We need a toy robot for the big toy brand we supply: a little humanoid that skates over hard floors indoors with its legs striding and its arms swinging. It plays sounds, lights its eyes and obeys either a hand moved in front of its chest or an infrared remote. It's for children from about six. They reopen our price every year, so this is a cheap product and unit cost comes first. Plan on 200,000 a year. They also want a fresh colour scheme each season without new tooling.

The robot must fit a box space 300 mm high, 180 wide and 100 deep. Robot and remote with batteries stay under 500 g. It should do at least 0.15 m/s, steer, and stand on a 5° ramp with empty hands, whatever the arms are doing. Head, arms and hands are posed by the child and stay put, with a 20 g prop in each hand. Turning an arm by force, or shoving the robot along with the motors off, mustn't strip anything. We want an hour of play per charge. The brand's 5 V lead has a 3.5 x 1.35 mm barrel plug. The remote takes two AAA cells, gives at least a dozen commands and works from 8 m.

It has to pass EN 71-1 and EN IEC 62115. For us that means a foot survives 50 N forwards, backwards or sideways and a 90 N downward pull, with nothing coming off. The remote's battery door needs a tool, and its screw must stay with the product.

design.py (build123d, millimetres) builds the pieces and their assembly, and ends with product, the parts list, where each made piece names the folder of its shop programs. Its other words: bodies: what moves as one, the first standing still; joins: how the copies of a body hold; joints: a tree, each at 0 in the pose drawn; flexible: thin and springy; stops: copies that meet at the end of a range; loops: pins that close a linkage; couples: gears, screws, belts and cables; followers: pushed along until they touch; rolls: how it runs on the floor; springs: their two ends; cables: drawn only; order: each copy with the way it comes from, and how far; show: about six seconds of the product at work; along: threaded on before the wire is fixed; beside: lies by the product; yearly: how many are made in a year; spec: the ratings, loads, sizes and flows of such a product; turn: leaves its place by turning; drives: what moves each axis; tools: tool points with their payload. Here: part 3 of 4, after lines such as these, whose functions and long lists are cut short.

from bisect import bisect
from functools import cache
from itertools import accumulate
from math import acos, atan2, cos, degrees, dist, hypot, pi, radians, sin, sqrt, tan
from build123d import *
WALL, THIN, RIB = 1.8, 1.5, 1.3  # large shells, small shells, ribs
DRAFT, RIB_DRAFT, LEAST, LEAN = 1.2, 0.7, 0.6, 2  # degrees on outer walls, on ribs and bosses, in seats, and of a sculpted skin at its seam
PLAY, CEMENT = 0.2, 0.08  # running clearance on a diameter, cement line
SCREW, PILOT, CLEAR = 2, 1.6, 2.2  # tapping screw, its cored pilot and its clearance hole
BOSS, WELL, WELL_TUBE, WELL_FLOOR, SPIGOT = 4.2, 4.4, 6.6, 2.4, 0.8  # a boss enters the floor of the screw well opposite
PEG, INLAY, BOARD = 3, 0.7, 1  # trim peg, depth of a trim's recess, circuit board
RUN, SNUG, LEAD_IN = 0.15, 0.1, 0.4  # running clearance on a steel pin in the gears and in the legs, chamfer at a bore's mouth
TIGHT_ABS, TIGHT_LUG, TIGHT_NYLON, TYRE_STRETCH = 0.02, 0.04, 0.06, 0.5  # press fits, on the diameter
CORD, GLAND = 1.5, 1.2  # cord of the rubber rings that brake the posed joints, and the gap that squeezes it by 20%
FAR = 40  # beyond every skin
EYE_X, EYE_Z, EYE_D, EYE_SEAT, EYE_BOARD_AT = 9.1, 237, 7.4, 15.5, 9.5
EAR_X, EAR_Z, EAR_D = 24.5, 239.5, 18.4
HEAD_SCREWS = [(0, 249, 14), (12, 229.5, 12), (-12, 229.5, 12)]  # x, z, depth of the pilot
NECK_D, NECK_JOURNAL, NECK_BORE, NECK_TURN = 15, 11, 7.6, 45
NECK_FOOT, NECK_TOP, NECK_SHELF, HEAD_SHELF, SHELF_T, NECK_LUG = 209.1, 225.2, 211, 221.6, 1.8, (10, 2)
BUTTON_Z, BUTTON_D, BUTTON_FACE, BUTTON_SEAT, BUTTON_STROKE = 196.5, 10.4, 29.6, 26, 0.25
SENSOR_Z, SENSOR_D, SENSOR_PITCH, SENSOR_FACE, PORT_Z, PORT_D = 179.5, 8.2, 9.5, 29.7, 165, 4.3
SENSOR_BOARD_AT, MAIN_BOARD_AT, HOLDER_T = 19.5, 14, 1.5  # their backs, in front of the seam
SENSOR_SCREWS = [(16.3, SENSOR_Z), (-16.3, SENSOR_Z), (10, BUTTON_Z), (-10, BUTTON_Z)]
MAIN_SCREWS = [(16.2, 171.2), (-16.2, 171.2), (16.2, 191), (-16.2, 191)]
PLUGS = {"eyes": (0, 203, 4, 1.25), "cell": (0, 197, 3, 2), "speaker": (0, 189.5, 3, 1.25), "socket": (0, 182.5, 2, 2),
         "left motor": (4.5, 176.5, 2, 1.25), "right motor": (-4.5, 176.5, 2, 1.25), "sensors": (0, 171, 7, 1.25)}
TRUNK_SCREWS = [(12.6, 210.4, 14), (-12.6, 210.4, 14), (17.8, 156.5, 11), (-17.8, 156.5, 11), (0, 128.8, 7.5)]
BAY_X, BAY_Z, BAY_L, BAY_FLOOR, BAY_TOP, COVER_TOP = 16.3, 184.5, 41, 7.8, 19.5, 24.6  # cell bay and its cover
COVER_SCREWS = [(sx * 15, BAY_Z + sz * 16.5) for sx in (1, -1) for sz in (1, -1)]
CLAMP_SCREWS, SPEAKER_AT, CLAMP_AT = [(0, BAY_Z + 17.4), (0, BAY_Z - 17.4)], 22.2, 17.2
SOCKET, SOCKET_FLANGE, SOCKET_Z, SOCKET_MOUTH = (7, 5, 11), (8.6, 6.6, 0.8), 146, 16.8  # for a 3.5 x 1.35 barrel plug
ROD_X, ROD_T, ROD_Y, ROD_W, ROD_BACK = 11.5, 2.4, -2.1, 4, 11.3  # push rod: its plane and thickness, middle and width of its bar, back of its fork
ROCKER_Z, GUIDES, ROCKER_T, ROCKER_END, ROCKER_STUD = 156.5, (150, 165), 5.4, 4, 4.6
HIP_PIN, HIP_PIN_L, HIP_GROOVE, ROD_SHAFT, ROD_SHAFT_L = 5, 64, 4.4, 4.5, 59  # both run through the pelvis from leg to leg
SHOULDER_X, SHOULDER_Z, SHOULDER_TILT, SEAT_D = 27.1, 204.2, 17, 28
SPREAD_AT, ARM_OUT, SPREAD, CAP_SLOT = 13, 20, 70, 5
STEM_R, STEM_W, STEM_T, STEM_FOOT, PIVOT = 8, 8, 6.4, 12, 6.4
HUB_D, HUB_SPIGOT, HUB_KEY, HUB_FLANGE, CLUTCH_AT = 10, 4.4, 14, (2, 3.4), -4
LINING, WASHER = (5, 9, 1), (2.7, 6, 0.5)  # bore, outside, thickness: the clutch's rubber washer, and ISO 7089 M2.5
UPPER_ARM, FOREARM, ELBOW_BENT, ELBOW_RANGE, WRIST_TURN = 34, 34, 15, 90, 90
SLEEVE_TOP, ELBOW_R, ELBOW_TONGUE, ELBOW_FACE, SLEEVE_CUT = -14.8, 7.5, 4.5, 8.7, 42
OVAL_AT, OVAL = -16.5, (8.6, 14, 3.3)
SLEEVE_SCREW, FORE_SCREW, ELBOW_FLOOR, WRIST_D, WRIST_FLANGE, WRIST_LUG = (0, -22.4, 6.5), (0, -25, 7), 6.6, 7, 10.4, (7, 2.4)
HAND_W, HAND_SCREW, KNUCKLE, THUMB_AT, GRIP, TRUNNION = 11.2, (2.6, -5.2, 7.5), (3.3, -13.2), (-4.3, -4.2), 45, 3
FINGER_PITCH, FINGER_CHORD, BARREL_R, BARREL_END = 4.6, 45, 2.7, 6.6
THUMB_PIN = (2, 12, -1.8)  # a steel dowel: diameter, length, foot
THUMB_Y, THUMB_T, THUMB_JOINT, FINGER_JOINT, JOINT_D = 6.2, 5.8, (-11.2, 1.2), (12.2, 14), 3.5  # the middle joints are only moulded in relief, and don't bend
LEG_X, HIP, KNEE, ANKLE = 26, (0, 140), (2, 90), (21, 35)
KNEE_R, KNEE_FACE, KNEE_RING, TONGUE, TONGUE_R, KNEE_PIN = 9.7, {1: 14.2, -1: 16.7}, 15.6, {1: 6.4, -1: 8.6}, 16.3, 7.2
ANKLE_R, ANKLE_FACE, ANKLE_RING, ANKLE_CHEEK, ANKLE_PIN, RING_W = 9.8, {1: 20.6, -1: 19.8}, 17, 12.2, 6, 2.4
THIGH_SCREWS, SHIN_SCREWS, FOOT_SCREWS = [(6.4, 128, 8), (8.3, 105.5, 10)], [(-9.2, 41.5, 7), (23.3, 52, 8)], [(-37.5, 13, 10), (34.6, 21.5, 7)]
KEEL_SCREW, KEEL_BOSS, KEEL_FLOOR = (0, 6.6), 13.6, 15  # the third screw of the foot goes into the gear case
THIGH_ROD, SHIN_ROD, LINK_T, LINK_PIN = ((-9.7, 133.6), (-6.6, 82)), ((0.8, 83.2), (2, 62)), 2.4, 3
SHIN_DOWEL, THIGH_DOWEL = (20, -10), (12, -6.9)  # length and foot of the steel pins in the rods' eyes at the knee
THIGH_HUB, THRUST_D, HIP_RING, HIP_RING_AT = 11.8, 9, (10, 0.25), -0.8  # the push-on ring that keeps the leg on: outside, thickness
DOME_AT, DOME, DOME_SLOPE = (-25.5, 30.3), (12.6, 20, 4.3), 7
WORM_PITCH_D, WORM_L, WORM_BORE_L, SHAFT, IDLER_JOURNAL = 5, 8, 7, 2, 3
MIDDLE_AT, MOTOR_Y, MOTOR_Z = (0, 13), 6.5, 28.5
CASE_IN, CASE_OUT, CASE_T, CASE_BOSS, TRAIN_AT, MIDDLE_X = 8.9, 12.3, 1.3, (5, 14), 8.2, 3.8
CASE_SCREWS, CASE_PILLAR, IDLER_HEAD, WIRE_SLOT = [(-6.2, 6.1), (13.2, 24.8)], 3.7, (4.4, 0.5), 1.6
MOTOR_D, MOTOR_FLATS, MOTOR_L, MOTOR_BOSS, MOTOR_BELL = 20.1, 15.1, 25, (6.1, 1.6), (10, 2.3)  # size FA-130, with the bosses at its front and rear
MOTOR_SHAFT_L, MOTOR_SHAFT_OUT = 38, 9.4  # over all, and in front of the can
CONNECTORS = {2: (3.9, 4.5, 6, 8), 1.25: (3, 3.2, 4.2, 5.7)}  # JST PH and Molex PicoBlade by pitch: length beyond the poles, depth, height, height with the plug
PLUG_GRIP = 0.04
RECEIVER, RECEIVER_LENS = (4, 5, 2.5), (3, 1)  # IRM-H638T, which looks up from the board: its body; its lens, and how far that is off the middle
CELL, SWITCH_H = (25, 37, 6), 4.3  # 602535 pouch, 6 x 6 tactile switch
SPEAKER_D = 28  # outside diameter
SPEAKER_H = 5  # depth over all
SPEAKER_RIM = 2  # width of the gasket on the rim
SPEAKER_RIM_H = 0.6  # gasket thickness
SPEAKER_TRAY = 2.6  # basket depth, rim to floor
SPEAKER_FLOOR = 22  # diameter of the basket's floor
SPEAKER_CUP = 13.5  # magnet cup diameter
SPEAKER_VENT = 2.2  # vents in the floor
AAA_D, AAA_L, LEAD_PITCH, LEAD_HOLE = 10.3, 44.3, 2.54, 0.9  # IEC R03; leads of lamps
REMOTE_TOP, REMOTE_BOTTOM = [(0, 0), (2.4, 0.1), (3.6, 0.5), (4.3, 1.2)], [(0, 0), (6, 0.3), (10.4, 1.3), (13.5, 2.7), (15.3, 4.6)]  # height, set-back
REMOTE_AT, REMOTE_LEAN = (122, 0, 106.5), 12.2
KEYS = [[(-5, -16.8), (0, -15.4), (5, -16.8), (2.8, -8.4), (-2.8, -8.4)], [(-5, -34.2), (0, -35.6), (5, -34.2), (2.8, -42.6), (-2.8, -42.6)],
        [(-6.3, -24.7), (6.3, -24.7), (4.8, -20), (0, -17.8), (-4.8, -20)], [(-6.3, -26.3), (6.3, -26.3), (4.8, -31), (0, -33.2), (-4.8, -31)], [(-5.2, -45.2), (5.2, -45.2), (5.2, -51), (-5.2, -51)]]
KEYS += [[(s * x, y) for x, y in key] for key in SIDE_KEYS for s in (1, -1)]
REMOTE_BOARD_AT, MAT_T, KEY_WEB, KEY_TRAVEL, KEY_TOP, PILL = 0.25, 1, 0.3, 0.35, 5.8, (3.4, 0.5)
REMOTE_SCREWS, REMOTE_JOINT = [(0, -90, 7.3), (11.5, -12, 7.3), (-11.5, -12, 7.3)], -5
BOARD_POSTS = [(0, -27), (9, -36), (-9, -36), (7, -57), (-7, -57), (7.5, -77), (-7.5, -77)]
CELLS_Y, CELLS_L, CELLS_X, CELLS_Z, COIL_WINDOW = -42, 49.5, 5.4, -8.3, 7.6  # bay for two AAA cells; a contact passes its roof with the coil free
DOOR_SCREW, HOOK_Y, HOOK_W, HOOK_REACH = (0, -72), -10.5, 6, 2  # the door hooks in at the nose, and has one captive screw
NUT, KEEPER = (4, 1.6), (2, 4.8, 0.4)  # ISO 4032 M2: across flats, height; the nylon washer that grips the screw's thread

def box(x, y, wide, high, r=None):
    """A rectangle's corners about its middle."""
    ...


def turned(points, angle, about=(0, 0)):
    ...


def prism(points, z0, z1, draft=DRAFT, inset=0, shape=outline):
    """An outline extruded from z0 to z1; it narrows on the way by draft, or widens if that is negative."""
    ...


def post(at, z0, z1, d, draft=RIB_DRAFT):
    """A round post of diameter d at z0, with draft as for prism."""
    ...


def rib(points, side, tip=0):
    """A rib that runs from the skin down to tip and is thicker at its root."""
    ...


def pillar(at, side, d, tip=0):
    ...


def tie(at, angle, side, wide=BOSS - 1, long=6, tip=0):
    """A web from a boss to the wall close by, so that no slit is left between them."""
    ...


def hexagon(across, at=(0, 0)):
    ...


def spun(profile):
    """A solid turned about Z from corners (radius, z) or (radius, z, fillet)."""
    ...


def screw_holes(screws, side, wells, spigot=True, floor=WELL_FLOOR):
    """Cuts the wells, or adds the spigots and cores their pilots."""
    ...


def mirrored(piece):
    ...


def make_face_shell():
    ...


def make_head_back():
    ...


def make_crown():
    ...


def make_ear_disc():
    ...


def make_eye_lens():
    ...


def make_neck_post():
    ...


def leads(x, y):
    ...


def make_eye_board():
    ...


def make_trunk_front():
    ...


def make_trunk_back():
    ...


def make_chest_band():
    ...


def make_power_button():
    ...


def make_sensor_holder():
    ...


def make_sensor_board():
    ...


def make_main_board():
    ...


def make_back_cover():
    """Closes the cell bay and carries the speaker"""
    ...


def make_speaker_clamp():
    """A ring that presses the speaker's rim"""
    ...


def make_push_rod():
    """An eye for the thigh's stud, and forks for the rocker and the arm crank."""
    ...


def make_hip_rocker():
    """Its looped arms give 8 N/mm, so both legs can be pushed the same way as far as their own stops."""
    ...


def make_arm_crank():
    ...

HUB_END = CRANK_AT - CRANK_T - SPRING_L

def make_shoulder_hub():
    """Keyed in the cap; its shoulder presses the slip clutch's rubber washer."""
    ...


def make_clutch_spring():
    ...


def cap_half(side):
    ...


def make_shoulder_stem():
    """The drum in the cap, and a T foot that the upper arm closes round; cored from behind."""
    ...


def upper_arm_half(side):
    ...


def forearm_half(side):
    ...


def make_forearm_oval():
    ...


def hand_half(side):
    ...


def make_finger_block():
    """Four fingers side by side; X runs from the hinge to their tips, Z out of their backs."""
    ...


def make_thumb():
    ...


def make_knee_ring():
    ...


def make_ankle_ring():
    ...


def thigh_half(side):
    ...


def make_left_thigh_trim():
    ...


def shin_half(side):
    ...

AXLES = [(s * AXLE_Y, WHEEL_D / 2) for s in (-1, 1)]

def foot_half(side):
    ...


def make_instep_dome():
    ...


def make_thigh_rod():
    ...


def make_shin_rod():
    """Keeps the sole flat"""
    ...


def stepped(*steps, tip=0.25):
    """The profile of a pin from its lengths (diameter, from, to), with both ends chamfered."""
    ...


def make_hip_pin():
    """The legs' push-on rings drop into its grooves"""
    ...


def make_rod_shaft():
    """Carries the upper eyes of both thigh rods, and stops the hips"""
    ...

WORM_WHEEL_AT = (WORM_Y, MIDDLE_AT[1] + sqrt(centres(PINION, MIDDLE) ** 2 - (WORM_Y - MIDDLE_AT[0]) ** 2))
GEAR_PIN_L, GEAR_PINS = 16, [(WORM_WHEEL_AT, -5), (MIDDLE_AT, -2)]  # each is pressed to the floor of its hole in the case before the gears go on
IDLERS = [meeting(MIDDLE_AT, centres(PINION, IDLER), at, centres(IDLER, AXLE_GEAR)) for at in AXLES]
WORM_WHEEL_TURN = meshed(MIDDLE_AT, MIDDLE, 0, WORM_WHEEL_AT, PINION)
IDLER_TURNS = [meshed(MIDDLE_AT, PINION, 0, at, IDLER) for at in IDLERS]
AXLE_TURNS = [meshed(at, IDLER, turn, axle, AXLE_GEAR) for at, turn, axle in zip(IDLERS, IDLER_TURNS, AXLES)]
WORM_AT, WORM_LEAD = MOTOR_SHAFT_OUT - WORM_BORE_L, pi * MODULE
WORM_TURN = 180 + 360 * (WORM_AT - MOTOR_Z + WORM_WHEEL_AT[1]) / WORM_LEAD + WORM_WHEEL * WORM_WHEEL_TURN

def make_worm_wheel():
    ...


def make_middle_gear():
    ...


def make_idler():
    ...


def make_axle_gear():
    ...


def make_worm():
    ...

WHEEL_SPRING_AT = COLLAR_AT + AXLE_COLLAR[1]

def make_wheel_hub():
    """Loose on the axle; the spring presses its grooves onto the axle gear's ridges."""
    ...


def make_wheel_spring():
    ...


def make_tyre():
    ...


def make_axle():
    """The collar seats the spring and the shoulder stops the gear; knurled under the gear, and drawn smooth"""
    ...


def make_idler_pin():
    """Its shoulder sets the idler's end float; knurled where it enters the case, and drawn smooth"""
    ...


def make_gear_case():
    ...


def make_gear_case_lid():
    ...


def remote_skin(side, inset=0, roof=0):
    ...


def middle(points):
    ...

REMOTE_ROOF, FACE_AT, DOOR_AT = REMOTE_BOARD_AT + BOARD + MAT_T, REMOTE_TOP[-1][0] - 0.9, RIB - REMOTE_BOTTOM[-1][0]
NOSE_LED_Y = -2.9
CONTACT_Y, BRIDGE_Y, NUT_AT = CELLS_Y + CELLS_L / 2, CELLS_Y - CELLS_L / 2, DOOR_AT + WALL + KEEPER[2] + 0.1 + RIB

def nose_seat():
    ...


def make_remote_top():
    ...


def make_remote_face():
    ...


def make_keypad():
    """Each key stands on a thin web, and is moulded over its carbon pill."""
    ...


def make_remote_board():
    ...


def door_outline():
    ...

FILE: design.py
def make_remote_bottom():
    bay_w, bay_roof = 4 * CELLS_X + 0.2, CELLS_Z + AAA_D / 2 + 0.1
    with BuildPart() as room:
        add(remote_skin(-1, THIN + 0.1, THIN))
        add([pillar(at, -1, WELL_TUBE, -REMOTE_JOINT) for at in REMOTE_SCREWS] + [tie(at, 270, -1, long=4.6, tip=-REMOTE_JOINT) for at in REMOTE_SCREWS[1:]] + [rib(box(0, CELLS_Y, bay_w + 2 * RIB, CELLS_L + 2 * RIB, 1), -1, -bay_roof - RIB), prism(door_outline(), DOOR_AT + RIB, -FAR, -RIB_DRAFT, -1.2)]
            + [pillar(DOOR_SCREW, -1, WELL_TUBE + 2.6, -NUT_AT - NUT[1] - LEAD_IN)], mode=Mode.SUBTRACT)
    with BuildPart() as bottom:
        add(remote_skin(-1))
        add(room.part, mode=Mode.SUBTRACT)
        add([post(at, REMOTE_BOARD_AT, bay_roof + 0.5 if abs(at[1] - CELLS_Y) < CELLS_L / 2 else DOOR_AT - 0.3, 2.2, -RIB_DRAFT) for at in BOARD_POSTS])
        with Locations((0, 0, REMOTE_JOINT)):
            screw_holes(REMOTE_SCREWS, -1, -1)
        add([prism(box(0, CELLS_Y, bay_w, CELLS_L), bay_roof, -FAR, -LEAST), prism(door_outline(), DOOR_AT, -FAR, 0, -0.15)] + nose_seat(), mode=Mode.SUBTRACT)
        add([post(DOOR_SCREW, DOOR_AT + WALL, -FAR, WELL_TUBE + 0.3, 0), post(DOOR_SCREW, NUT_AT - RIB, -FAR, KEEPER[1] + 0.3, 0), post(DOOR_SCREW, 0, -FAR, CLEAR, 0),
             prism(hexagon(NUT[0] - TIGHT_LUG, DOOR_SCREW), NUT_AT, 0, 0), prism(hexagon(NUT[0] - 0.2, DOOR_SCREW), NUT_AT + NUT[1] - 0.1, NUT_AT + NUT[1] + 1, -45)], mode=Mode.SUBTRACT)
        add([prism(box(0, HOOK_Y - 0.9, HOOK_W + 0.4, 6.8), THIN - REMOTE_BOTTOM[-1][0], CELLS_Z, 0), prism(box(0, HOOK_Y - 2.075, HOOK_W + 0.4, 4.45), -FAR, CELLS_Z, 0)], mode=Mode.SUBTRACT)  # the hook lies on the floor's inside
        add([prism(box(s * CELLS_X, CONTACT_Y + 0.1 - COIL_WINDOW / 2, 9.4, COIL_WINDOW), bay_roof - 0.5, 0, -LEAST) for s in (1, -1)]
            + [prism(box(0, BRIDGE_Y - 0.1 + COIL_WINDOW / 2, bay_w + 0.2, COIL_WINDOW), bay_roof - 0.5, 0, -LEAST)], mode=Mode.SUBTRACT)  # the board's contacts come through these windows
    return bottom.part


def make_battery_door():
    with BuildPart() as door:
        add(prism(door_outline(), DOOR_AT, DOOR_AT - RIB, 0))
        hook = [(-1.5, 0), (0, 0), (0, 0.25), (HOOK_REACH - 0.6, 0.25), (HOOK_REACH, 0.75), (HOOK_REACH, 0.25 + RIB), (-1.5, 0.25 + RIB)]
        add([post(DOOR_SCREW, DOOR_AT, DOOR_AT + WALL, WELL_TUBE, 0), Plane.YZ * prism(turned(hook, 0, (HOOK_Y, DOOR_AT)), -HOOK_W / 2, HOOK_W / 2, 0)])
        with Locations(Location((*DOOR_SCREW, DOOR_AT - RIB), (180, 0, 0))):
            CounterBoreHole(CLEAR / 2, WELL / 2, WALL)
    return door.part


# ======== Bought parts
def make_screw(length):
    with BuildPart() as screw:
        add(spun([(0, -length), (0.2, -length), (SCREW / 2, 1.6 - length), (SCREW / 2, 0), (1.9, 0), (1.9, 0.96), (1.3, 1.66), (0, 1.66)]))
        with BuildSketch(Plane.XY.offset(1.66)):
            Rectangle(2, 0.5)
            Rectangle(0.5, 2)
        extrude(amount=-0.8, mode=Mode.SUBTRACT)
    return screw.part


def make_door_screw():
    with BuildPart() as screw:  # ISO 7045 M2 x 6
        add(spun([(0, -6), (0.76, -6), (1, -5.76), (1, 0), (2, 0), (2, 0.72), (1.2, 1.6), (0, 1.6)]))
        with BuildSketch(Plane.XY.offset(1.6)):
            Rectangle(2, 0.5)
            Rectangle(0.5, 2)
        extrude(amount=-0.8, mode=Mode.SUBTRACT)
    return screw.part


def make_door_nut():
    with BuildPart() as nut:
        add(prism(hexagon(NUT[0]), 0, NUT[1], 0))
        Hole(1)
    return nut.part


def make_hip_ring():
    """Its six teeth lean a little, and are drawn flat"""
    with BuildPart() as ring:
        with BuildSketch():
            Circle(HIP_RING[0] / 2)
            Circle(HIP_GROOVE / 2, mode=Mode.SUBTRACT)
            with PolarLocations(HIP_PIN / 2, 6):
                SlotOverall(2.8, 0.8, mode=Mode.SUBTRACT)
        extrude(amount=HIP_RING[1])
    return ring.part


def make_carbon_pill():
    with BuildPart() as pill:
        add(post((0, 0), 0, PILL[1], PILL[0], 0))
    return pill.part


def make_washer(hole, d, thick):
    with BuildPart() as washer:
        with BuildSketch():
            Circle(d / 2)
            Circle(hole / 2, mode=Mode.SUBTRACT)
        extrude(amount=thick)
    return washer.part


def make_o_ring(hole):
    """Drawn round, though it sits squeezed"""
    with BuildPart() as ring:
        Torus((hole + CORD) / 2, CORD / 2)
    return ring.part


def make_dowel(d, length):
    with BuildPart() as pin:
        add(post((0, 0), 0, length, d, 0))
        chamfer(pin.edges().filter_by(GeomType.CIRCLE), 0.2)
    return pin.part


def make_motor():
    with BuildPart() as motor:
        for less, top, length in ((0, 0, MOTOR_L - 5), (1, 5 - MOTOR_L, 5)):  # steel can, plastic end cap
            with BuildSketch(Plane.XY.offset(top)):
                Circle((MOTOR_D - less) / 2)
                Rectangle(MOTOR_D + 1, MOTOR_FLATS - less, mode=Mode.INTERSECT)
            extrude(amount=-length)
        fillet(motor.faces().sort_by(Axis.Z)[-1].edges(), 0.9)
        add([post((0, 0), 0, MOTOR_BOSS[1], MOTOR_BOSS[0], 0), post((0, 0), -MOTOR_L, -MOTOR_L - MOTOR_BELL[1], MOTOR_BELL[0], 0)] + [prism(box(s * 6.6, 0, 0.4, 2), -MOTOR_L, -MOTOR_L - 3, 0) for s in (1, -1)])
        Hole(SHAFT / 2 + 0.02)
    return motor.part


def make_motor_shaft():
    """Knurled under the worm, and drawn smooth"""
    with BuildPart() as shaft:
        add(spun(stepped((SHAFT, MOTOR_SHAFT_OUT - MOTOR_SHAFT_L, MOTOR_SHAFT_OUT), tip=0.2)))
    return shaft.part


def make_cell():
    wide, long, thick = CELL
    with BuildPart() as cell:
        with Locations((0, (long - 4) / 2, thick / 2)):
            Box(wide, long - 4, thick)
        fillet(cell.edges().filter_by(Axis.Y), 0.3 * thick)
        with Locations((0, long - 2, thick / 2)):  # protection board under tape
            Box(wide - 1.5, 4, 0.8 * thick)
    return cell.part


def make_speaker_basket():
    a, b, g = SPEAKER_D / 2 - SPEAKER_RIM - 0.8, SPEAKER_FLOOR / 2, -SPEAKER_RIM_H
    with BuildPart() as basket:
        with BuildSketch(Plane.XZ):  # 0.5 mm sheet, pressed to a tray with a flat rim
            with BuildLine():
                Polyline((0, -SPEAKER_TRAY), (b, -SPEAKER_TRAY), (a, g), (SPEAKER_D / 2, g), (SPEAKER_D / 2, g - 0.5), (a + 0.5, g - 0.5), (b + 0.4, -SPEAKER_TRAY - 0.5), (0, -SPEAKER_TRAY - 0.5), close=True)
            make_face()
        revolve(axis=Axis.Z)
        with PolarLocations((SPEAKER_CUP + SPEAKER_FLOOR) / 4, 6):
            Cylinder(SPEAKER_VENT / 2, 100, mode=Mode.SUBTRACT)
        with Locations((0, 0, -SPEAKER_H)):
            Cylinder(SPEAKER_CUP / 2, SPEAKER_H - SPEAKER_TRAY, align=(Align.CENTER, Align.CENTER, Align.MIN))  # the magnet in its cup
        fillet(basket.edges().group_by(Axis.Z)[0], 0.5)
    return basket.part


def make_speaker_cone():
    a, g, c = SPEAKER_D / 2 - SPEAKER_RIM, -SPEAKER_RIM_H, SPEAKER_CUP * 0.36
    roll, low = 0.07 * SPEAKER_D, -SPEAKER_TRAY + 0.6
    with BuildPart() as cone:
        with BuildSketch(Plane.XZ):  # rim, roll, cone and dome: one curve drawn twice, 0.25 mm apart
            with BuildLine():
                for up in (0, 0.25):
                    Line((a - 0.02, g + up), (a - 0.8, g + up))
                    ThreePointArc((a - 0.8, g + up), (a - 0.8 - roll / 2, g + up + 0.1 * roll), (a - 0.8 - roll, g + up))
                    Line((a - 0.8 - roll, g + up), (c, low + up))
                    ThreePointArc((c, low + up), (c / 2, low + up + 0.19 * c), (0, low + up + 0.25 * c))
                Line((a - 0.02, g), (a - 0.02, g + 0.25))
                Line((0, low + 0.25 * c), (0, low + 0.25 * c + 0.25))
            make_face()
        revolve(axis=Axis.Z)
    return cone.part


def make_speaker_gasket():
    with BuildPart() as gasket:
        Cylinder(SPEAKER_D / 2, SPEAKER_RIM_H, align=(Align.CENTER, Align.CENTER, Align.MAX))
        Cylinder(SPEAKER_D / 2 - SPEAKER_RIM, SPEAKER_RIM_H, align=(Align.CENTER, Align.CENTER, Align.MAX), mode=Mode.SUBTRACT)
    return gasket.part


def make_speaker_terminals():
    wide = (SPEAKER_FLOOR - SPEAKER_CUP) / 2 - 0.6
    with BuildPart() as terminals:
        with Locations((0, -(SPEAKER_FLOOR + SPEAKER_CUP) / 4, -SPEAKER_TRAY - 0.5)):
            Box(SPEAKER_CUP * 0.38, wide, 0.6, align=(Align.CENTER, Align.CENTER, Align.MAX))
        with Locations((-SPEAKER_CUP * 0.1, -(SPEAKER_FLOOR + SPEAKER_CUP) / 4, -SPEAKER_TRAY - 1.1), (SPEAKER_CUP * 0.1, -(SPEAKER_FLOOR + SPEAKER_CUP) / 4, -SPEAKER_TRAY - 1.1)):
            Cylinder(min(wide, SPEAKER_CUP * 0.2) * 0.4, 0.2, align=(Align.CENTER, Align.CENTER, Align.MAX))  # solder
    return terminals.part


def make_socket():
    wide, high, long = SOCKET
    with BuildPart() as socket:
        add([prism(box(0, 0, wide, high), 0, -long, 0), prism(box(0, 0, *SOCKET_FLANGE[:2]), 0, -SOCKET_FLANGE[2], 0)])
        add(post((0, 0), 0, -8, 3.8, 0) - post((0, 0), -1, -9, 1.3, 0), mode=Mode.SUBTRACT)
    return socket.part


def make_lamp(d, high, lead):
    """A round leaded lamp, its flange on z = 0."""
    with BuildPart() as lamp:
        add(spun([(0, 0), (d / 2 + 0.4, 0), (d / 2 + 0.4, 1), (d / 2, 1), (d / 2, high, d / 2 - 0.05), (0, high)]))
        add([prism(box(*at, 0.5, 0.5), 0, -lead, 0) for at in leads(0, 0)])
    return lamp.part


def make_receiver():
    """Its lens is on the axis."""
    (wide, long, high), (lens, off) = RECEIVER, RECEIVER_LENS
    with BuildPart() as receiver:
        add([prism(box(0, off, wide, long), 0, high, 0), spun([(0, high), (lens / 2, high), (lens / 2, high + lens / 2, lens / 2 - 0.05), (0, high + lens / 2)])])
        add([prism(box(0, off + s * LEAD_PITCH / 2, wide + 3.2, 0.5), 0, 0.3, 0) for s in (1, -1)])
    return receiver.part


def plug_body(poles, pitch, top, grip=0):
    """The part of a plug that enters its header, with the key on one side."""
    ends, deep, _, _ = CONNECTORS[pitch]
    return prism(box(0, 0, (poles - 1) * pitch + ends - 1 + grip, deep - 1), 1.4, top, 0) + prism(box(0, deep / 2 - 0.5, pitch, 1), 1.4, top, 0)


def make_header(poles, pitch):
    """Its pins are not drawn"""
    ends, deep, high, _ = CONNECTORS[pitch]
    with BuildPart() as header:
        add(prism(box(0, 0, (poles - 1) * pitch + ends, deep), 0, high, 0))
        add(plug_body(poles, pitch, high), mode=Mode.SUBTRACT)
    return header.part


def make_plug(poles, pitch):
    ends, deep, _, mated = CONNECTORS[pitch]
    with BuildPart() as plug:
        add([plug_body(poles, pitch, mated, PLUG_GRIP), prism(box(0, 0, (poles - 1) * pitch + ends, deep), mated - 0.8, mated, 0)])
    return plug.part


def make_switch():
    with BuildPart() as switch:
        add([prism(box(0, 0, 6, 6), 0, 3.5, 0)] + [prism(box(0, y, 9, 0.7), 0, 0.3, 0) for y in (-2.25, 2.25)])
        add(post((0, 0), 2.7 - BUTTON_STROKE, 4, 3.7, 0), mode=Mode.SUBTRACT)
    return switch.part


def make_switch_plunger():
    with BuildPart() as plunger:
        add(post((0, 0), 2.7, SWITCH_H, 3.5, 0))
        chamfer(plunger.faces().sort_by(Axis.Z)[-1].edges(), 0.15)
    return plunger.part


def make_aaa_cell():
    r = AAA_D / 2
    with BuildPart() as cell:
        add(spun([(0, 0), (r - 0.4, 0), (r, 0.5), (r, AAA_L - 1.7), (r - 0.4, AAA_L - 1.2), (1.85, AAA_L - 1.2), (1.85, AAA_L), (0, AAA_L)]))
    return cell.part


CONTACT_T, CONTACT_PIP, CONTACT_FOOT = 0.3, 0.9, 1.8
CONTACT_COIL = CELLS_L - AAA_L - 2 * CONTACT_T - CONTACT_PIP


def make_contact(poles):
    """A plate with a solder foot, a pip for each plus pole and a conical coil, drawn compressed, for each minus pole."""
    reach = REMOTE_BOARD_AT - CELLS_Z
    with BuildPart() as contact:
        add(prism(box(0, 0, (9, 21)[len(poles) - 1], 9), 0, CONTACT_T, 0))
        add([prism(box(0, reach / 2, 3, reach), 0, CONTACT_T, 0), prism(box(0, reach - CONTACT_T / 2, 3, CONTACT_T), 0, CONTACT_FOOT, 0)])
        for k, pole in enumerate(poles):
            at = ((2 * k + 1 - len(poles)) * CELLS_X, 0)
            add(post(at, CONTACT_T, CONTACT_T + CONTACT_PIP, 4, 20) if pole == "+" else post(at, CONTACT_T, CONTACT_T + CONTACT_COIL, 7, 22) - post(at, CONTACT_T, CONTACT_T + CONTACT_COIL, 6, 22))
    return contact.part


# ======== Left and right halves
def make_left_cap_front():
    return cap_half(1)


def make_right_cap_front():
    return mirrored(cap_half(1))


def make_left_cap_back():
    return cap_half(-1)


def make_right_cap_back():
    return mirrored(cap_half(-1))


def make_left_upper_arm_outer():
    return upper_arm_half(1)


def make_right_upper_arm_outer():
    return mirrored(upper_arm_half(1))


def make_left_upper_arm_inner():
    return upper_arm_half(-1)


def make_right_upper_arm_inner():
    return mirrored(upper_arm_half(-1))


def make_left_forearm_outer():
    return forearm_half(1)


def make_right_forearm_outer():
    return mirrored(forearm_half(1))


def make_left_forearm_inner():
    return forearm_half(-1)


def make_right_forearm_inner():
    return mirrored(forearm_half(-1))


def make_left_hand_front():
    return hand_half(1)


def make_right_hand_front():
    return mirrored(hand_half(1))


def make_left_hand_back():
    return hand_half(-1)


def make_right_hand_back():
    return mirrored(hand_half(-1))


def make_left_thigh_outer():
    return thigh_half(1)


def make_right_thigh_outer():
    return mirrored(thigh_half(1))


def make_left_thigh_inner():
    return thigh_half(-1)


def make_right_thigh_inner():
    return mirrored(thigh_half(-1))


def make_left_shin_outer():
    return shin_half(1)


def make_right_shin_outer():
    return mirrored(shin_half(1))


def make_left_shin_inner():
    return shin_half(-1)


def make_right_shin_inner():
    return mirrored(shin_half(-1))


def make_left_foot_outer():
    return foot_half(1)


def make_right_foot_outer():
    return mirrored(foot_half(1))


def make_left_foot_inner():
    return foot_half(-1)


def make_right_foot_inner():
    return mirrored(foot_half(-1))


def make_right_thigh_trim():
    return mirrored(make_left_thigh_trim())


# ======== Where the pieces stand
def across(place):
    """The place of the right limb's piece."""
    plane = Plane(place)
    return Plane(*((-v.X, v.Y, v.Z) for v in (plane.origin, plane.x_dir, plane.z_dir))).location


def both(place):
    return [place, across(place)]


def at(spot, z=0, turn=0, flip=False):
    return Location((spot[0], spot[1], z), (180 * flip, 0, turn))


def wells(place, screws, side, floor=WELL_FLOOR):
    return [place * at(spot, side * floor, flip=side < 0) for spot in screws]


TRUNK, LEG = Plane.XZ.location, Plane.YZ.offset(LEG_X).location
DRIVES = [LEG, Plane.YZ.offset(-LEG_X).location]
SHOULDER = TRUNK * at((SHOULDER_X, SHOULDER_Z), turn=SHOULDER_TILT)
HUB = SHOULDER * Rot(0, 90, 0)
STEM = SHOULDER * at((SPREAD_AT, 0), turn=ARM_OUT - SHOULDER_TILT)
ARM = STEM * Rot(0, 90, 0)
ELBOW = ARM * at((0, -UPPER_ARM), turn=-ELBOW_BENT)
WRIST = ELBOW * Pos(0, -FOREARM) * Rot(0, -90, 0)
FINGER = WRIST * Location(Plane((*KNUCKLE, 0), turned([(0, -1)], -FINGER_CHORD)[0], turned([(1, 0)], -FINGER_CHORD)[0]))
DOME_PLACE = LEG * at(DOME_AT, turn=DOME_SLOPE) * Rot(-90, 0, 0) * Rot(0, 0, 90)
MOTOR = at((MOTOR_Y, MOTOR_Z)) * Rot(90, 0, 0)
HANDSET = Pos(REMOTE_AT) * Rot(0, REMOTE_LEAN, 0) * TRUNK
SENSORS, SPEAKER = SENSOR_BOARD_AT + BOARD, TRUNK * at((0, BAY_Z), -SPEAKER_AT, flip=True)
BAY_NOSE, BAY_TAIL = HANDSET * Pos(0, CONTACT_Y, CELLS_Z) * Rot(90, 0, 0), HANDSET * Pos(0, BRIDGE_Y, CELLS_Z) * Rot(-90, 0, 0)
ARM_BRAKES = [STEM * Pos(0, 0, (GLAND - STEM_T) / 2 - PLAY), ELBOW * Pos(0, 0, -ELBOW_TONGUE - GLAND / 2), WRIST * Pos(0, THIN + 0.05 + GLAND / 2) * Rot(90, 0, 0)]  # spread, elbow, wrist
ROCKER_SCREW_AT = ROCKER_T + 0.7 + WASHER[2]
HEADERS = {name: TRUNK * at(plug, MAIN_BOARD_AT, flip=True) for name, plug in PLUGS.items()}
WHEELS = [at(spot, turn=turn) for spot, turn in zip(AXLES, AXLE_TURNS)]

LIMB_SCREWS = {"cap": wells(SHOULDER, [(SPREAD_AT, 0)], -1), "clutch": [HUB * at((0, 0), HUB_END - WASHER[2], flip=True)], "upper arm": wells(ARM, [SLEEVE_SCREW], -1), "forearm": wells(ELBOW, [FORE_SCREW], -1),
               "hand": wells(WRIST, [HAND_SCREW], -1), "thigh": wells(LEG, THIGH_SCREWS, 1), "shin": wells(LEG, SHIN_SCREWS + [KNEE], -1), "foot": wells(LEG, FOOT_SCREWS, -1)}
LONG_SCREWS = {"head": wells(TRUNK, HEAD_SCREWS, -1), "eye board": wells(TRUNK, [(0, EYE_Z)], -1, -EYE_BOARD_AT), "trunk": wells(TRUNK, TRUNK_SCREWS, -1), "rocker": wells(TRUNK, [(0, ROCKER_Z)], -1, ROCKER_SCREW_AT),
               "cover": wells(TRUNK, COVER_SCREWS, -1, BAY_TOP + WALL), "remote": wells(HANDSET, REMOTE_SCREWS, -1, WELL_FLOOR - REMOTE_JOINT),
               **{f"left {name}": places for name, places in LIMB_SCREWS.items()}, **{f"right {name}": [across(p) for p in places] for name, places in LIMB_SCREWS.items()},
               **{f"{hand} case": wells(drive, [SHIN_ROD[1]], -1, LINK_T / 2 + 0.1 + WALL) + wells(drive, CASE_SCREWS, -1, CASE_IN) for hand, drive in zip(("left", "right"), DRIVES)}}
SHORT_SCREWS = {"sensor board": wells(TRUNK, SENSOR_SCREWS, -1, -SENSOR_BOARD_AT), "main board": wells(TRUNK, MAIN_SCREWS, -1, -MAIN_BOARD_AT), "clamp": wells(TRUNK, CLAMP_SCREWS, 1, -CLAMP_AT),
                "left keel": wells(DRIVES[0], [KEEL_SCREW], -1, KEEL_FLOOR), "right keel": wells(DRIVES[1], [KEEL_SCREW], 1, KEEL_FLOOR)}


def copies(piece, places):
    return [place * piece for place in places]


def in_feet(*places):
    return [drive * place for drive in DRIVES for place in places]


if __name__ == "__main__":
    assembly = Compound(children=[
        TRUNK * make_trunk_front(),  # Trunk front-1
        TRUNK * make_trunk_back(),  # Trunk back-1
        TRUNK * make_chest_band(),  # Chest band-1
        TRUNK * at((0, BUTTON_Z)) * make_power_button(),  # Power button-1
        TRUNK * at((0, SENSOR_Z)) * make_sensor_holder(),  # Sensor holder-1
        TRUNK * Pos(0, 0, SENSOR_BOARD_AT) * make_sensor_board(),  # Sensor board-1
        *copies(make_lamp(5, 8.6, 2), both(TRUNK * at((SENSOR_PITCH, SENSOR_Z), SENSORS))),  # Infrared emitter
        TRUNK * at((0, SENSOR_Z), SENSORS) * make_receiver(),  # Gesture receiver-1
        TRUNK * at((0, PORT_Z), SENSORS) * make_receiver(),  # Remote receiver-1
        TRUNK * at((0, BUTTON_Z), SENSORS) * make_switch(),  # Power switch-1
        TRUNK * at((0, BUTTON_Z), SENSORS) * make_switch_plunger(),  # Switch plunger-1
        TRUNK * Pos(0, 0, MAIN_BOARD_AT + BOARD) * Rot(0, 180, 0) * make_main_board(),  # Main board-1
        HEADERS["cell"] * make_header(*PLUGS["cell"][2:]),  # Cell header-1
        HEADERS["cell"] * make_plug(*PLUGS["cell"][2:]),  # Cell plug-1
        HEADERS["socket"] * make_header(*PLUGS["socket"][2:]),  # Charging header-1
        HEADERS["socket"] * make_plug(*PLUGS["socket"][2:]),  # Charging plug-1
        HEADERS["speaker"] * make_header(*PLUGS["speaker"][2:]),  # Speaker header-1
        HEADERS["speaker"] * make_plug(*PLUGS["speaker"][2:]),  # Speaker plug-1
        HEADERS["eyes"] * make_header(*PLUGS["eyes"][2:]),  # Eye header-1
        HEADERS["eyes"] * make_plug(*PLUGS["eyes"][2:]),  # Eye plug-1
        HEADERS["sensors"] * make_header(*PLUGS["sensors"][2:]),  # Sensor header-1
        HEADERS["sensors"] * make_plug(*PLUGS["sensors"][2:]),  # Sensor plug-1
        *copies(make_header(*PLUGS["left motor"][2:]), both(HEADERS["left motor"])),  # Motor header
        *copies(make_plug(*PLUGS["left motor"][2:]), both(HEADERS["left motor"])),  # Motor plug
        TRUNK * at((0, SOCKET_Z), -SOCKET_MOUTH, flip=True) * make_socket(),  # Charging socket-1
        TRUNK * Pos(0, BAY_Z - BAY_L / 2 + 0.6, -BAY_FLOOR) * Rot(0, 180, 0) * make_cell(),  # Lithium cell-1
        TRUNK * make_back_cover(),  # Back cover-1
        SPEAKER * make_speaker_basket(),  # Speaker basket-1
        SPEAKER * make_speaker_cone(),  # Speaker cone-1
        SPEAKER * make_speaker_gasket(),  # Speaker gasket-1
        SPEAKER * make_speaker_terminals(),  # Speaker terminals-1
        TRUNK * at((0, BAY_Z), -CLAMP_AT, flip=True) * make_speaker_clamp(),  # Speaker clamp-1
        TRUNK * at((0, ROCKER_Z), -ROCKER_T - 0.5) * make_hip_rocker(),  # Hip rocker-1
        *copies(make_push_rod(), [Plane.YZ.offset(s * ROD_X).location for s in (1, -1)]),  # Push rod
        TRUNK * make_neck_post(),  # Neck post-1
        TRUNK * make_face_shell(),  # Face shell-1
        TRUNK * make_head_back(),  # Head back-1
        TRUNK * make_crown(),  # Crown-1
        *copies(make_ear_disc(), both(Pos(EAR_X, 0, EAR_Z) * Rot(0, 90, 0))),  # Ear disc
        *copies(make_eye_lens(), both(TRUNK * at((EYE_X, EYE_Z), EYE_SEAT))),  # Eye lens
        TRUNK * Pos(0, 0, EYE_BOARD_AT) * make_eye_board(),  # Eye board-1
        *copies(make_lamp(3, 5.2, 2), both(TRUNK * at((EYE_X, EYE_Z), EYE_BOARD_AT + BOARD))),  # Eye LED
        *copies(make_shoulder_hub(), both(HUB)),  # Shoulder hub
        *copies(make_arm_crank(), both(HUB)),  # Arm crank
        *copies(make_clutch_spring(), both(HUB * Pos(0, 0, HUB_END))),  # Clutch spring
        *copies(make_washer(*LINING), both(HUB * Pos(0, 0, CLUTCH_AT))),  # Clutch lining
        *copies(make_washer(*WASHER), both(HUB * Pos(0, 0, HUB_END - WASHER[2])) + [TRUNK * at((0, ROCKER_Z), -ROCKER_SCREW_AT)]),  # Washer
        Pos(0, 0, NECK_SHELF + SHELF_T + GLAND / 2) * make_o_ring(NECK_JOURNAL),  # Neck brake-1
        *copies(make_o_ring(WRIST_D), [p for place in ARM_BRAKES for p in both(place)]),  # Arm brake
        *copies(make_o_ring(TRUNNION), both(WRIST * at(KNUCKLE, BARREL_END + GLAND / 2))),  # Finger brake
        *copies(make_o_ring(THUMB_PIN[0]), both(WRIST * at(THUMB_AT, THUMB_Y - (THUMB_T + GLAND) / 2))),  # Thumb brake
        *copies(make_dowel(*THUMB_PIN[:2]), both(WRIST * at(THUMB_AT, THUMB_PIN[2]))),  # Thumb pin
        *copies(make_shoulder_stem(), [STEM, across(STEM) * Rot(0, 0, 180)]),  # Shoulder stem
        *copies(make_forearm_oval(), both(ELBOW * at((0, OVAL_AT), ELBOW_FACE + CEMENT))),  # Forearm oval
        *copies(make_finger_block(), both(FINGER)),  # Finger block
        *copies(make_thumb(), [WRIST * at(THUMB_AT, THUMB_Y), across(WRIST * at(THUMB_AT, THUMB_Y)) * Rot(180, 0, 0)]),  # Thumb
        SHOULDER * make_left_cap_front(),  # Left cap front-1
        across(SHOULDER) * make_right_cap_front(),  # Right cap front-1
        SHOULDER * make_left_cap_back(),  # Left cap back-1
        across(SHOULDER) * make_right_cap_back(),  # Right cap back-1
        ARM * make_left_upper_arm_outer(),  # Left upper arm outer-1
        across(ARM) * make_right_upper_arm_outer(),  # Right upper arm outer-1
        ARM * make_left_upper_arm_inner(),  # Left upper arm inner-1
        across(ARM) * make_right_upper_arm_inner(),  # Right upper arm inner-1
        ELBOW * make_left_forearm_outer(),  # Left forearm outer-1
        across(ELBOW) * make_right_forearm_outer(),  # Right forearm outer-1
        ELBOW * make_left_forearm_inner(),  # Left forearm inner-1
        across(ELBOW) * make_right_forearm_inner(),  # Right forearm inner-1
        WRIST * make_left_hand_front(),  # Left hand front-1
        across(WRIST) * make_right_hand_front(),  # Right hand front-1
        WRIST * make_left_hand_back(),  # Left hand back-1
        across(WRIST) * make_right_hand_back(),  # Right hand back-1
        LEG * make_left_thigh_outer(),  # Left thigh outer-1
        across(LEG) * make_right_thigh_outer(),  # Right thigh outer-1
        LEG * make_left_thigh_inner(),  # Left thigh inner-1
        across(LEG) * make_right_thigh_inner(),  # Right thigh inner-1
        LEG * make_left_shin_outer(),  # Left shin outer-1
        across(LEG) * make_right_shin_outer(),  # Right shin outer-1
        LEG * make_left_shin_inner(),  # Left shin inner-1
        across(LEG) * make_right_shin_inner(),  # Right shin inner-1
        LEG * make_left_foot_outer(),  # Left foot outer-1
        across(LEG) * make_right_foot_outer(),  # Right foot outer-1
        LEG * make_left_foot_inner(),  # Left foot inner-1
        across(LEG) * make_right_foot_inner(),  # Right foot inner-1
        LEG * make_left_thigh_trim(),  # Left thigh trim-1
        across(LEG) * make_right_thigh_trim(),  # Right thigh trim-1
        *copies(make_knee_ring(), both(LEG * at(KNEE, KNEE_FACE[1] - INLAY))),  # Knee ring
        *copies(make_ankle_ring(), both(LEG * at(ANKLE, ANKLE_FACE[1] - INLAY))),  # Ankle ring
        *copies(make_instep_dome(), both(DOME_PLACE)),  # Instep dome
        Plane.YZ.location * at(HIP) * make_hip_pin(),  # Hip pin-1
        Plane.YZ.location * at(THIGH_ROD[0]) * make_rod_shaft(),  # Rod shaft-1
        *copies(make_hip_ring(), both(LEG * at(HIP, HIP_RING_AT))),  # Hip ring
        *copies(make_dowel(LINK_PIN, THIGH_DOWEL[0]), both(LEG * at(SHIN_ROD[0], THIGH_DOWEL[1]))),  # Thigh dowel

        *copies(make_dowel(LINK_PIN, SHIN_DOWEL[0]), both(LEG * at(THIGH_ROD[1], SHIN_DOWEL[1]))),  # Shin dowel
        *copies(make_thigh_rod(), DRIVES),  # Thigh rod
        *copies(make_shin_rod(), DRIVES),  # Shin rod
        *copies(make_gear_case(), DRIVES),  # Gear case
        *copies(make_gear_case_lid(), DRIVES),  # Gear case lid
        *copies(make_motor(), in_feet(MOTOR)),  # Motor
        *copies(make_motor_shaft(), in_feet(MOTOR)),  # Motor shaft
        *copies(make_worm(), in_feet(MOTOR * at((0, 0), WORM_AT, WORM_TURN))),  # Worm
        *copies(make_worm_wheel(), in_feet(at(WORM_WHEEL_AT, turn=WORM_WHEEL_TURN))),  # Worm wheel
        *copies(make_middle_gear(), in_feet(at(MIDDLE_AT))),  # Middle gear
        *copies(make_dowel(SHAFT, GEAR_PIN_L), in_feet(*[at(*pin) for pin in GEAR_PINS])),  # Gear pin
        *copies(make_idler(), in_feet(*[at(spot, turn=turn) for spot, turn in zip(IDLERS, IDLER_TURNS)])),  # Idler
        *copies(make_idler_pin(), in_feet(*[at(spot, TRAIN_AT - 0.1, flip=True) for spot in IDLERS])),  # Idler pin
        *copies(make_axle_gear(), in_feet(*WHEELS)),  # Axle gear
        *copies(make_axle(), in_feet(*map(at, AXLES))),  # Axle
        *copies(make_wheel_hub(), in_feet(*WHEELS)),  # Wheel hub
        *copies(make_wheel_spring(), in_feet(*[at(spot, WHEEL_SPRING_AT) for spot in AXLES])),  # Wheel spring
        *copies(make_tyre(), in_feet(*map(at, AXLES))),  # Tyre
        HANDSET * make_remote_top(),  # Remote top-1
        HANDSET * make_remote_bottom(),  # Remote bottom-1
        HANDSET * Pos(0, 0, FACE_AT) * make_remote_face(),  # Remote face-1
        HANDSET * Pos(0, 0, REMOTE_BOARD_AT + BOARD) * make_keypad(),  # Keypad-1
        *copies(make_carbon_pill(), [HANDSET * at(middle(key), REMOTE_BOARD_AT + BOARD + KEY_TRAVEL) for key in KEYS]),  # Carbon pill
        HANDSET * Pos(0, 0, REMOTE_BOARD_AT + BOARD) * Rot(0, 180, 0) * make_remote_board(),  # Remote board-1
        HANDSET * Pos(0, NOSE_LED_Y) * Rot(-90, 0, 0) * make_lamp(3, 5.2, 5.5),  # Remote emitter-1
        HANDSET * make_battery_door(),  # Battery door-1
        HANDSET * at(DOOR_SCREW, DOOR_AT - RIB + WALL, flip=True) * make_door_screw(),  # Door screw-1
        HANDSET * at(DOOR_SCREW, DOOR_AT + WALL) * make_washer(*KEEPER),  # Screw keeper-1
        HANDSET * at(DOOR_SCREW, NUT_AT) * make_door_nut(),  # Door nut-1
        BAY_NOSE * Pos(CELLS_X, 0) * make_contact("+"),  # Plus contact-1
        BAY_NOSE * Pos(-CELLS_X, 0) * make_contact("-"),  # Minus contact-1
        BAY_TAIL * Rot(0, 0, 180) * make_contact("-+"),  # Bridge contact-1
        *copies(make_aaa_cell(), [BAY_TAIL * Pos(CELLS_X, 0, CONTACT_T + CONTACT_COIL), BAY_NOSE * Pos(-CELLS_X, 0, CONTACT_T + CONTACT_COIL)]),  # AAA cell
        *copies(make_screw(8), sum(LONG_SCREWS.values(), [])),  # Long screw
        *copies(make_screw(6), sum(SHORT_SCREWS.values(), [])),  # Short screw
        *copies(make_screw(12), both(*wells(ELBOW, [(0, 0)], -1, ELBOW_FLOOR))),  # Elbow screw
    ])


# ======== The product
def screws(group):
    """The names of one group's screws."""
    name, groups = ("Long screw", LONG_SCREWS) if group in LONG_SCREWS else ("Short screw", SHORT_SCREWS)
    owners = [g for g, places in groups.items() for _ in places]
    return [f"{name}-{k + 1}" for k, g in enumerate(owners) if g == group]


def point(place, x=0, y=0, z=0, s=1):
    p = (place * Pos(x, y, z)).position
    return [round(s * p.X, 4), round(p.Y, 4), round(p.Z, 4)]


def way(place, x, y, z, s=1):
    return [round(b - a, 4) for a, b in zip(point(place, s=s), point(place, x, y, z, s))]


def hinge(name, on, moves, place, axis=(0, 0, 1), s=1, **more):
    """A hinge at a place of the left side; with s = -1 its mirror image."""
    return {"name": name, "type": "hinge", "on": on, "moves": moves, "at": point(place, s=s), "axis": [s * v for v in way(place, *axis, s)], **more}


def put(names, heading=None, travel=40):
    return {"put": names if isinstance(names, list) else [names], **({"from": list(heading), "travel": travel} if heading else {})}


def stretched(name):
    return {"put": [name], "in_place": "opened"}  # the ring is stretched over a collar


def made(names, material, finish):
    return {name: {"folder": name.lower().replace(" ", "_"), "material": material, "finish": finish} for name in names}


def connector(name, poles, pitch):
    """The header and the plug of one keyed connector."""
    kind, grams = ("JST PH, 2 A", 0.09) if pitch == 2 else ("Molex PicoBlade, 1 A", 0.025)
    return {f"{name} {part}": {"bought": f"{sold}, {poles} poles, {kind}", "material": "PA66 with tinned contacts", "finish": "#ece8dc plastic", "grams": round(grams * poles * share, 2)}
            for part, sold, share in (("header", "upright board connector", 1), ("plug", "crimp connector plug", 0.7))}


def loom(colours, d, *spots):
    """Leads side by side through spots (body, point, step from one lead to the next); a list of spots gives each lead its own."""
    cables = []
    for k, colour in enumerate(colours):
        own = [spot for entry in spots for spot in (entry[k] if isinstance(entry, list) else [entry])]
        points = [Vector(spot[1]) + Vector(spot[2] if len(spot) > 2 else (0, 0, 0)) * (k - (len(colours) - 1) / 2) for spot in own]
        legs = [(b - a).normalized() for a, b in zip(points, points[1:])]
        ways = [(a + b).normalized() for a, b in zip(legs[:1] + legs, legs + legs[-1:])]
        cables.append({"d": d, "finish": f"{colour} plastic", "through": [[spot[0], [round(v, 2) for v in p], [round(v, 3) for v in w]] for spot, p, w in zip(own, points, ways)]})
    return cables


def plug(name, count=2):
    """Where count leads leave a plug on the main board; two take its outer poles."""
    x, z, poles, pitch = PLUGS[name]
    return [("trunk", (x, CONNECTORS[pitch][3] + rise - MAIN_BOARD_AT, z), (pitch * (poles - 1) / (count - 1), 0, 0)) for rise in (0, 1.5)]


FRONT, BACK, UP, DOWN, EAST, WEST = (0, -1, 0), (0, 1, 0), (0, 0, 1), (0, 0, -1), (1, 0, 0), (-1, 0, 0)
KNEE_SWING, ANKLE_SWING, ARM_SWING, ROCKER_SWING = (-13.2, 14.2), (-2.8, 0.8), 15, 9  # what the rods give between the hips' stops
FINGERS_BACK, THUMB_SLACK = 18, 5
bodies, joins, joints, stops, loops, couples, followers, springs, drives, cables, limb_groups = {}, [], [], [], [], [], [], [], [], [], []
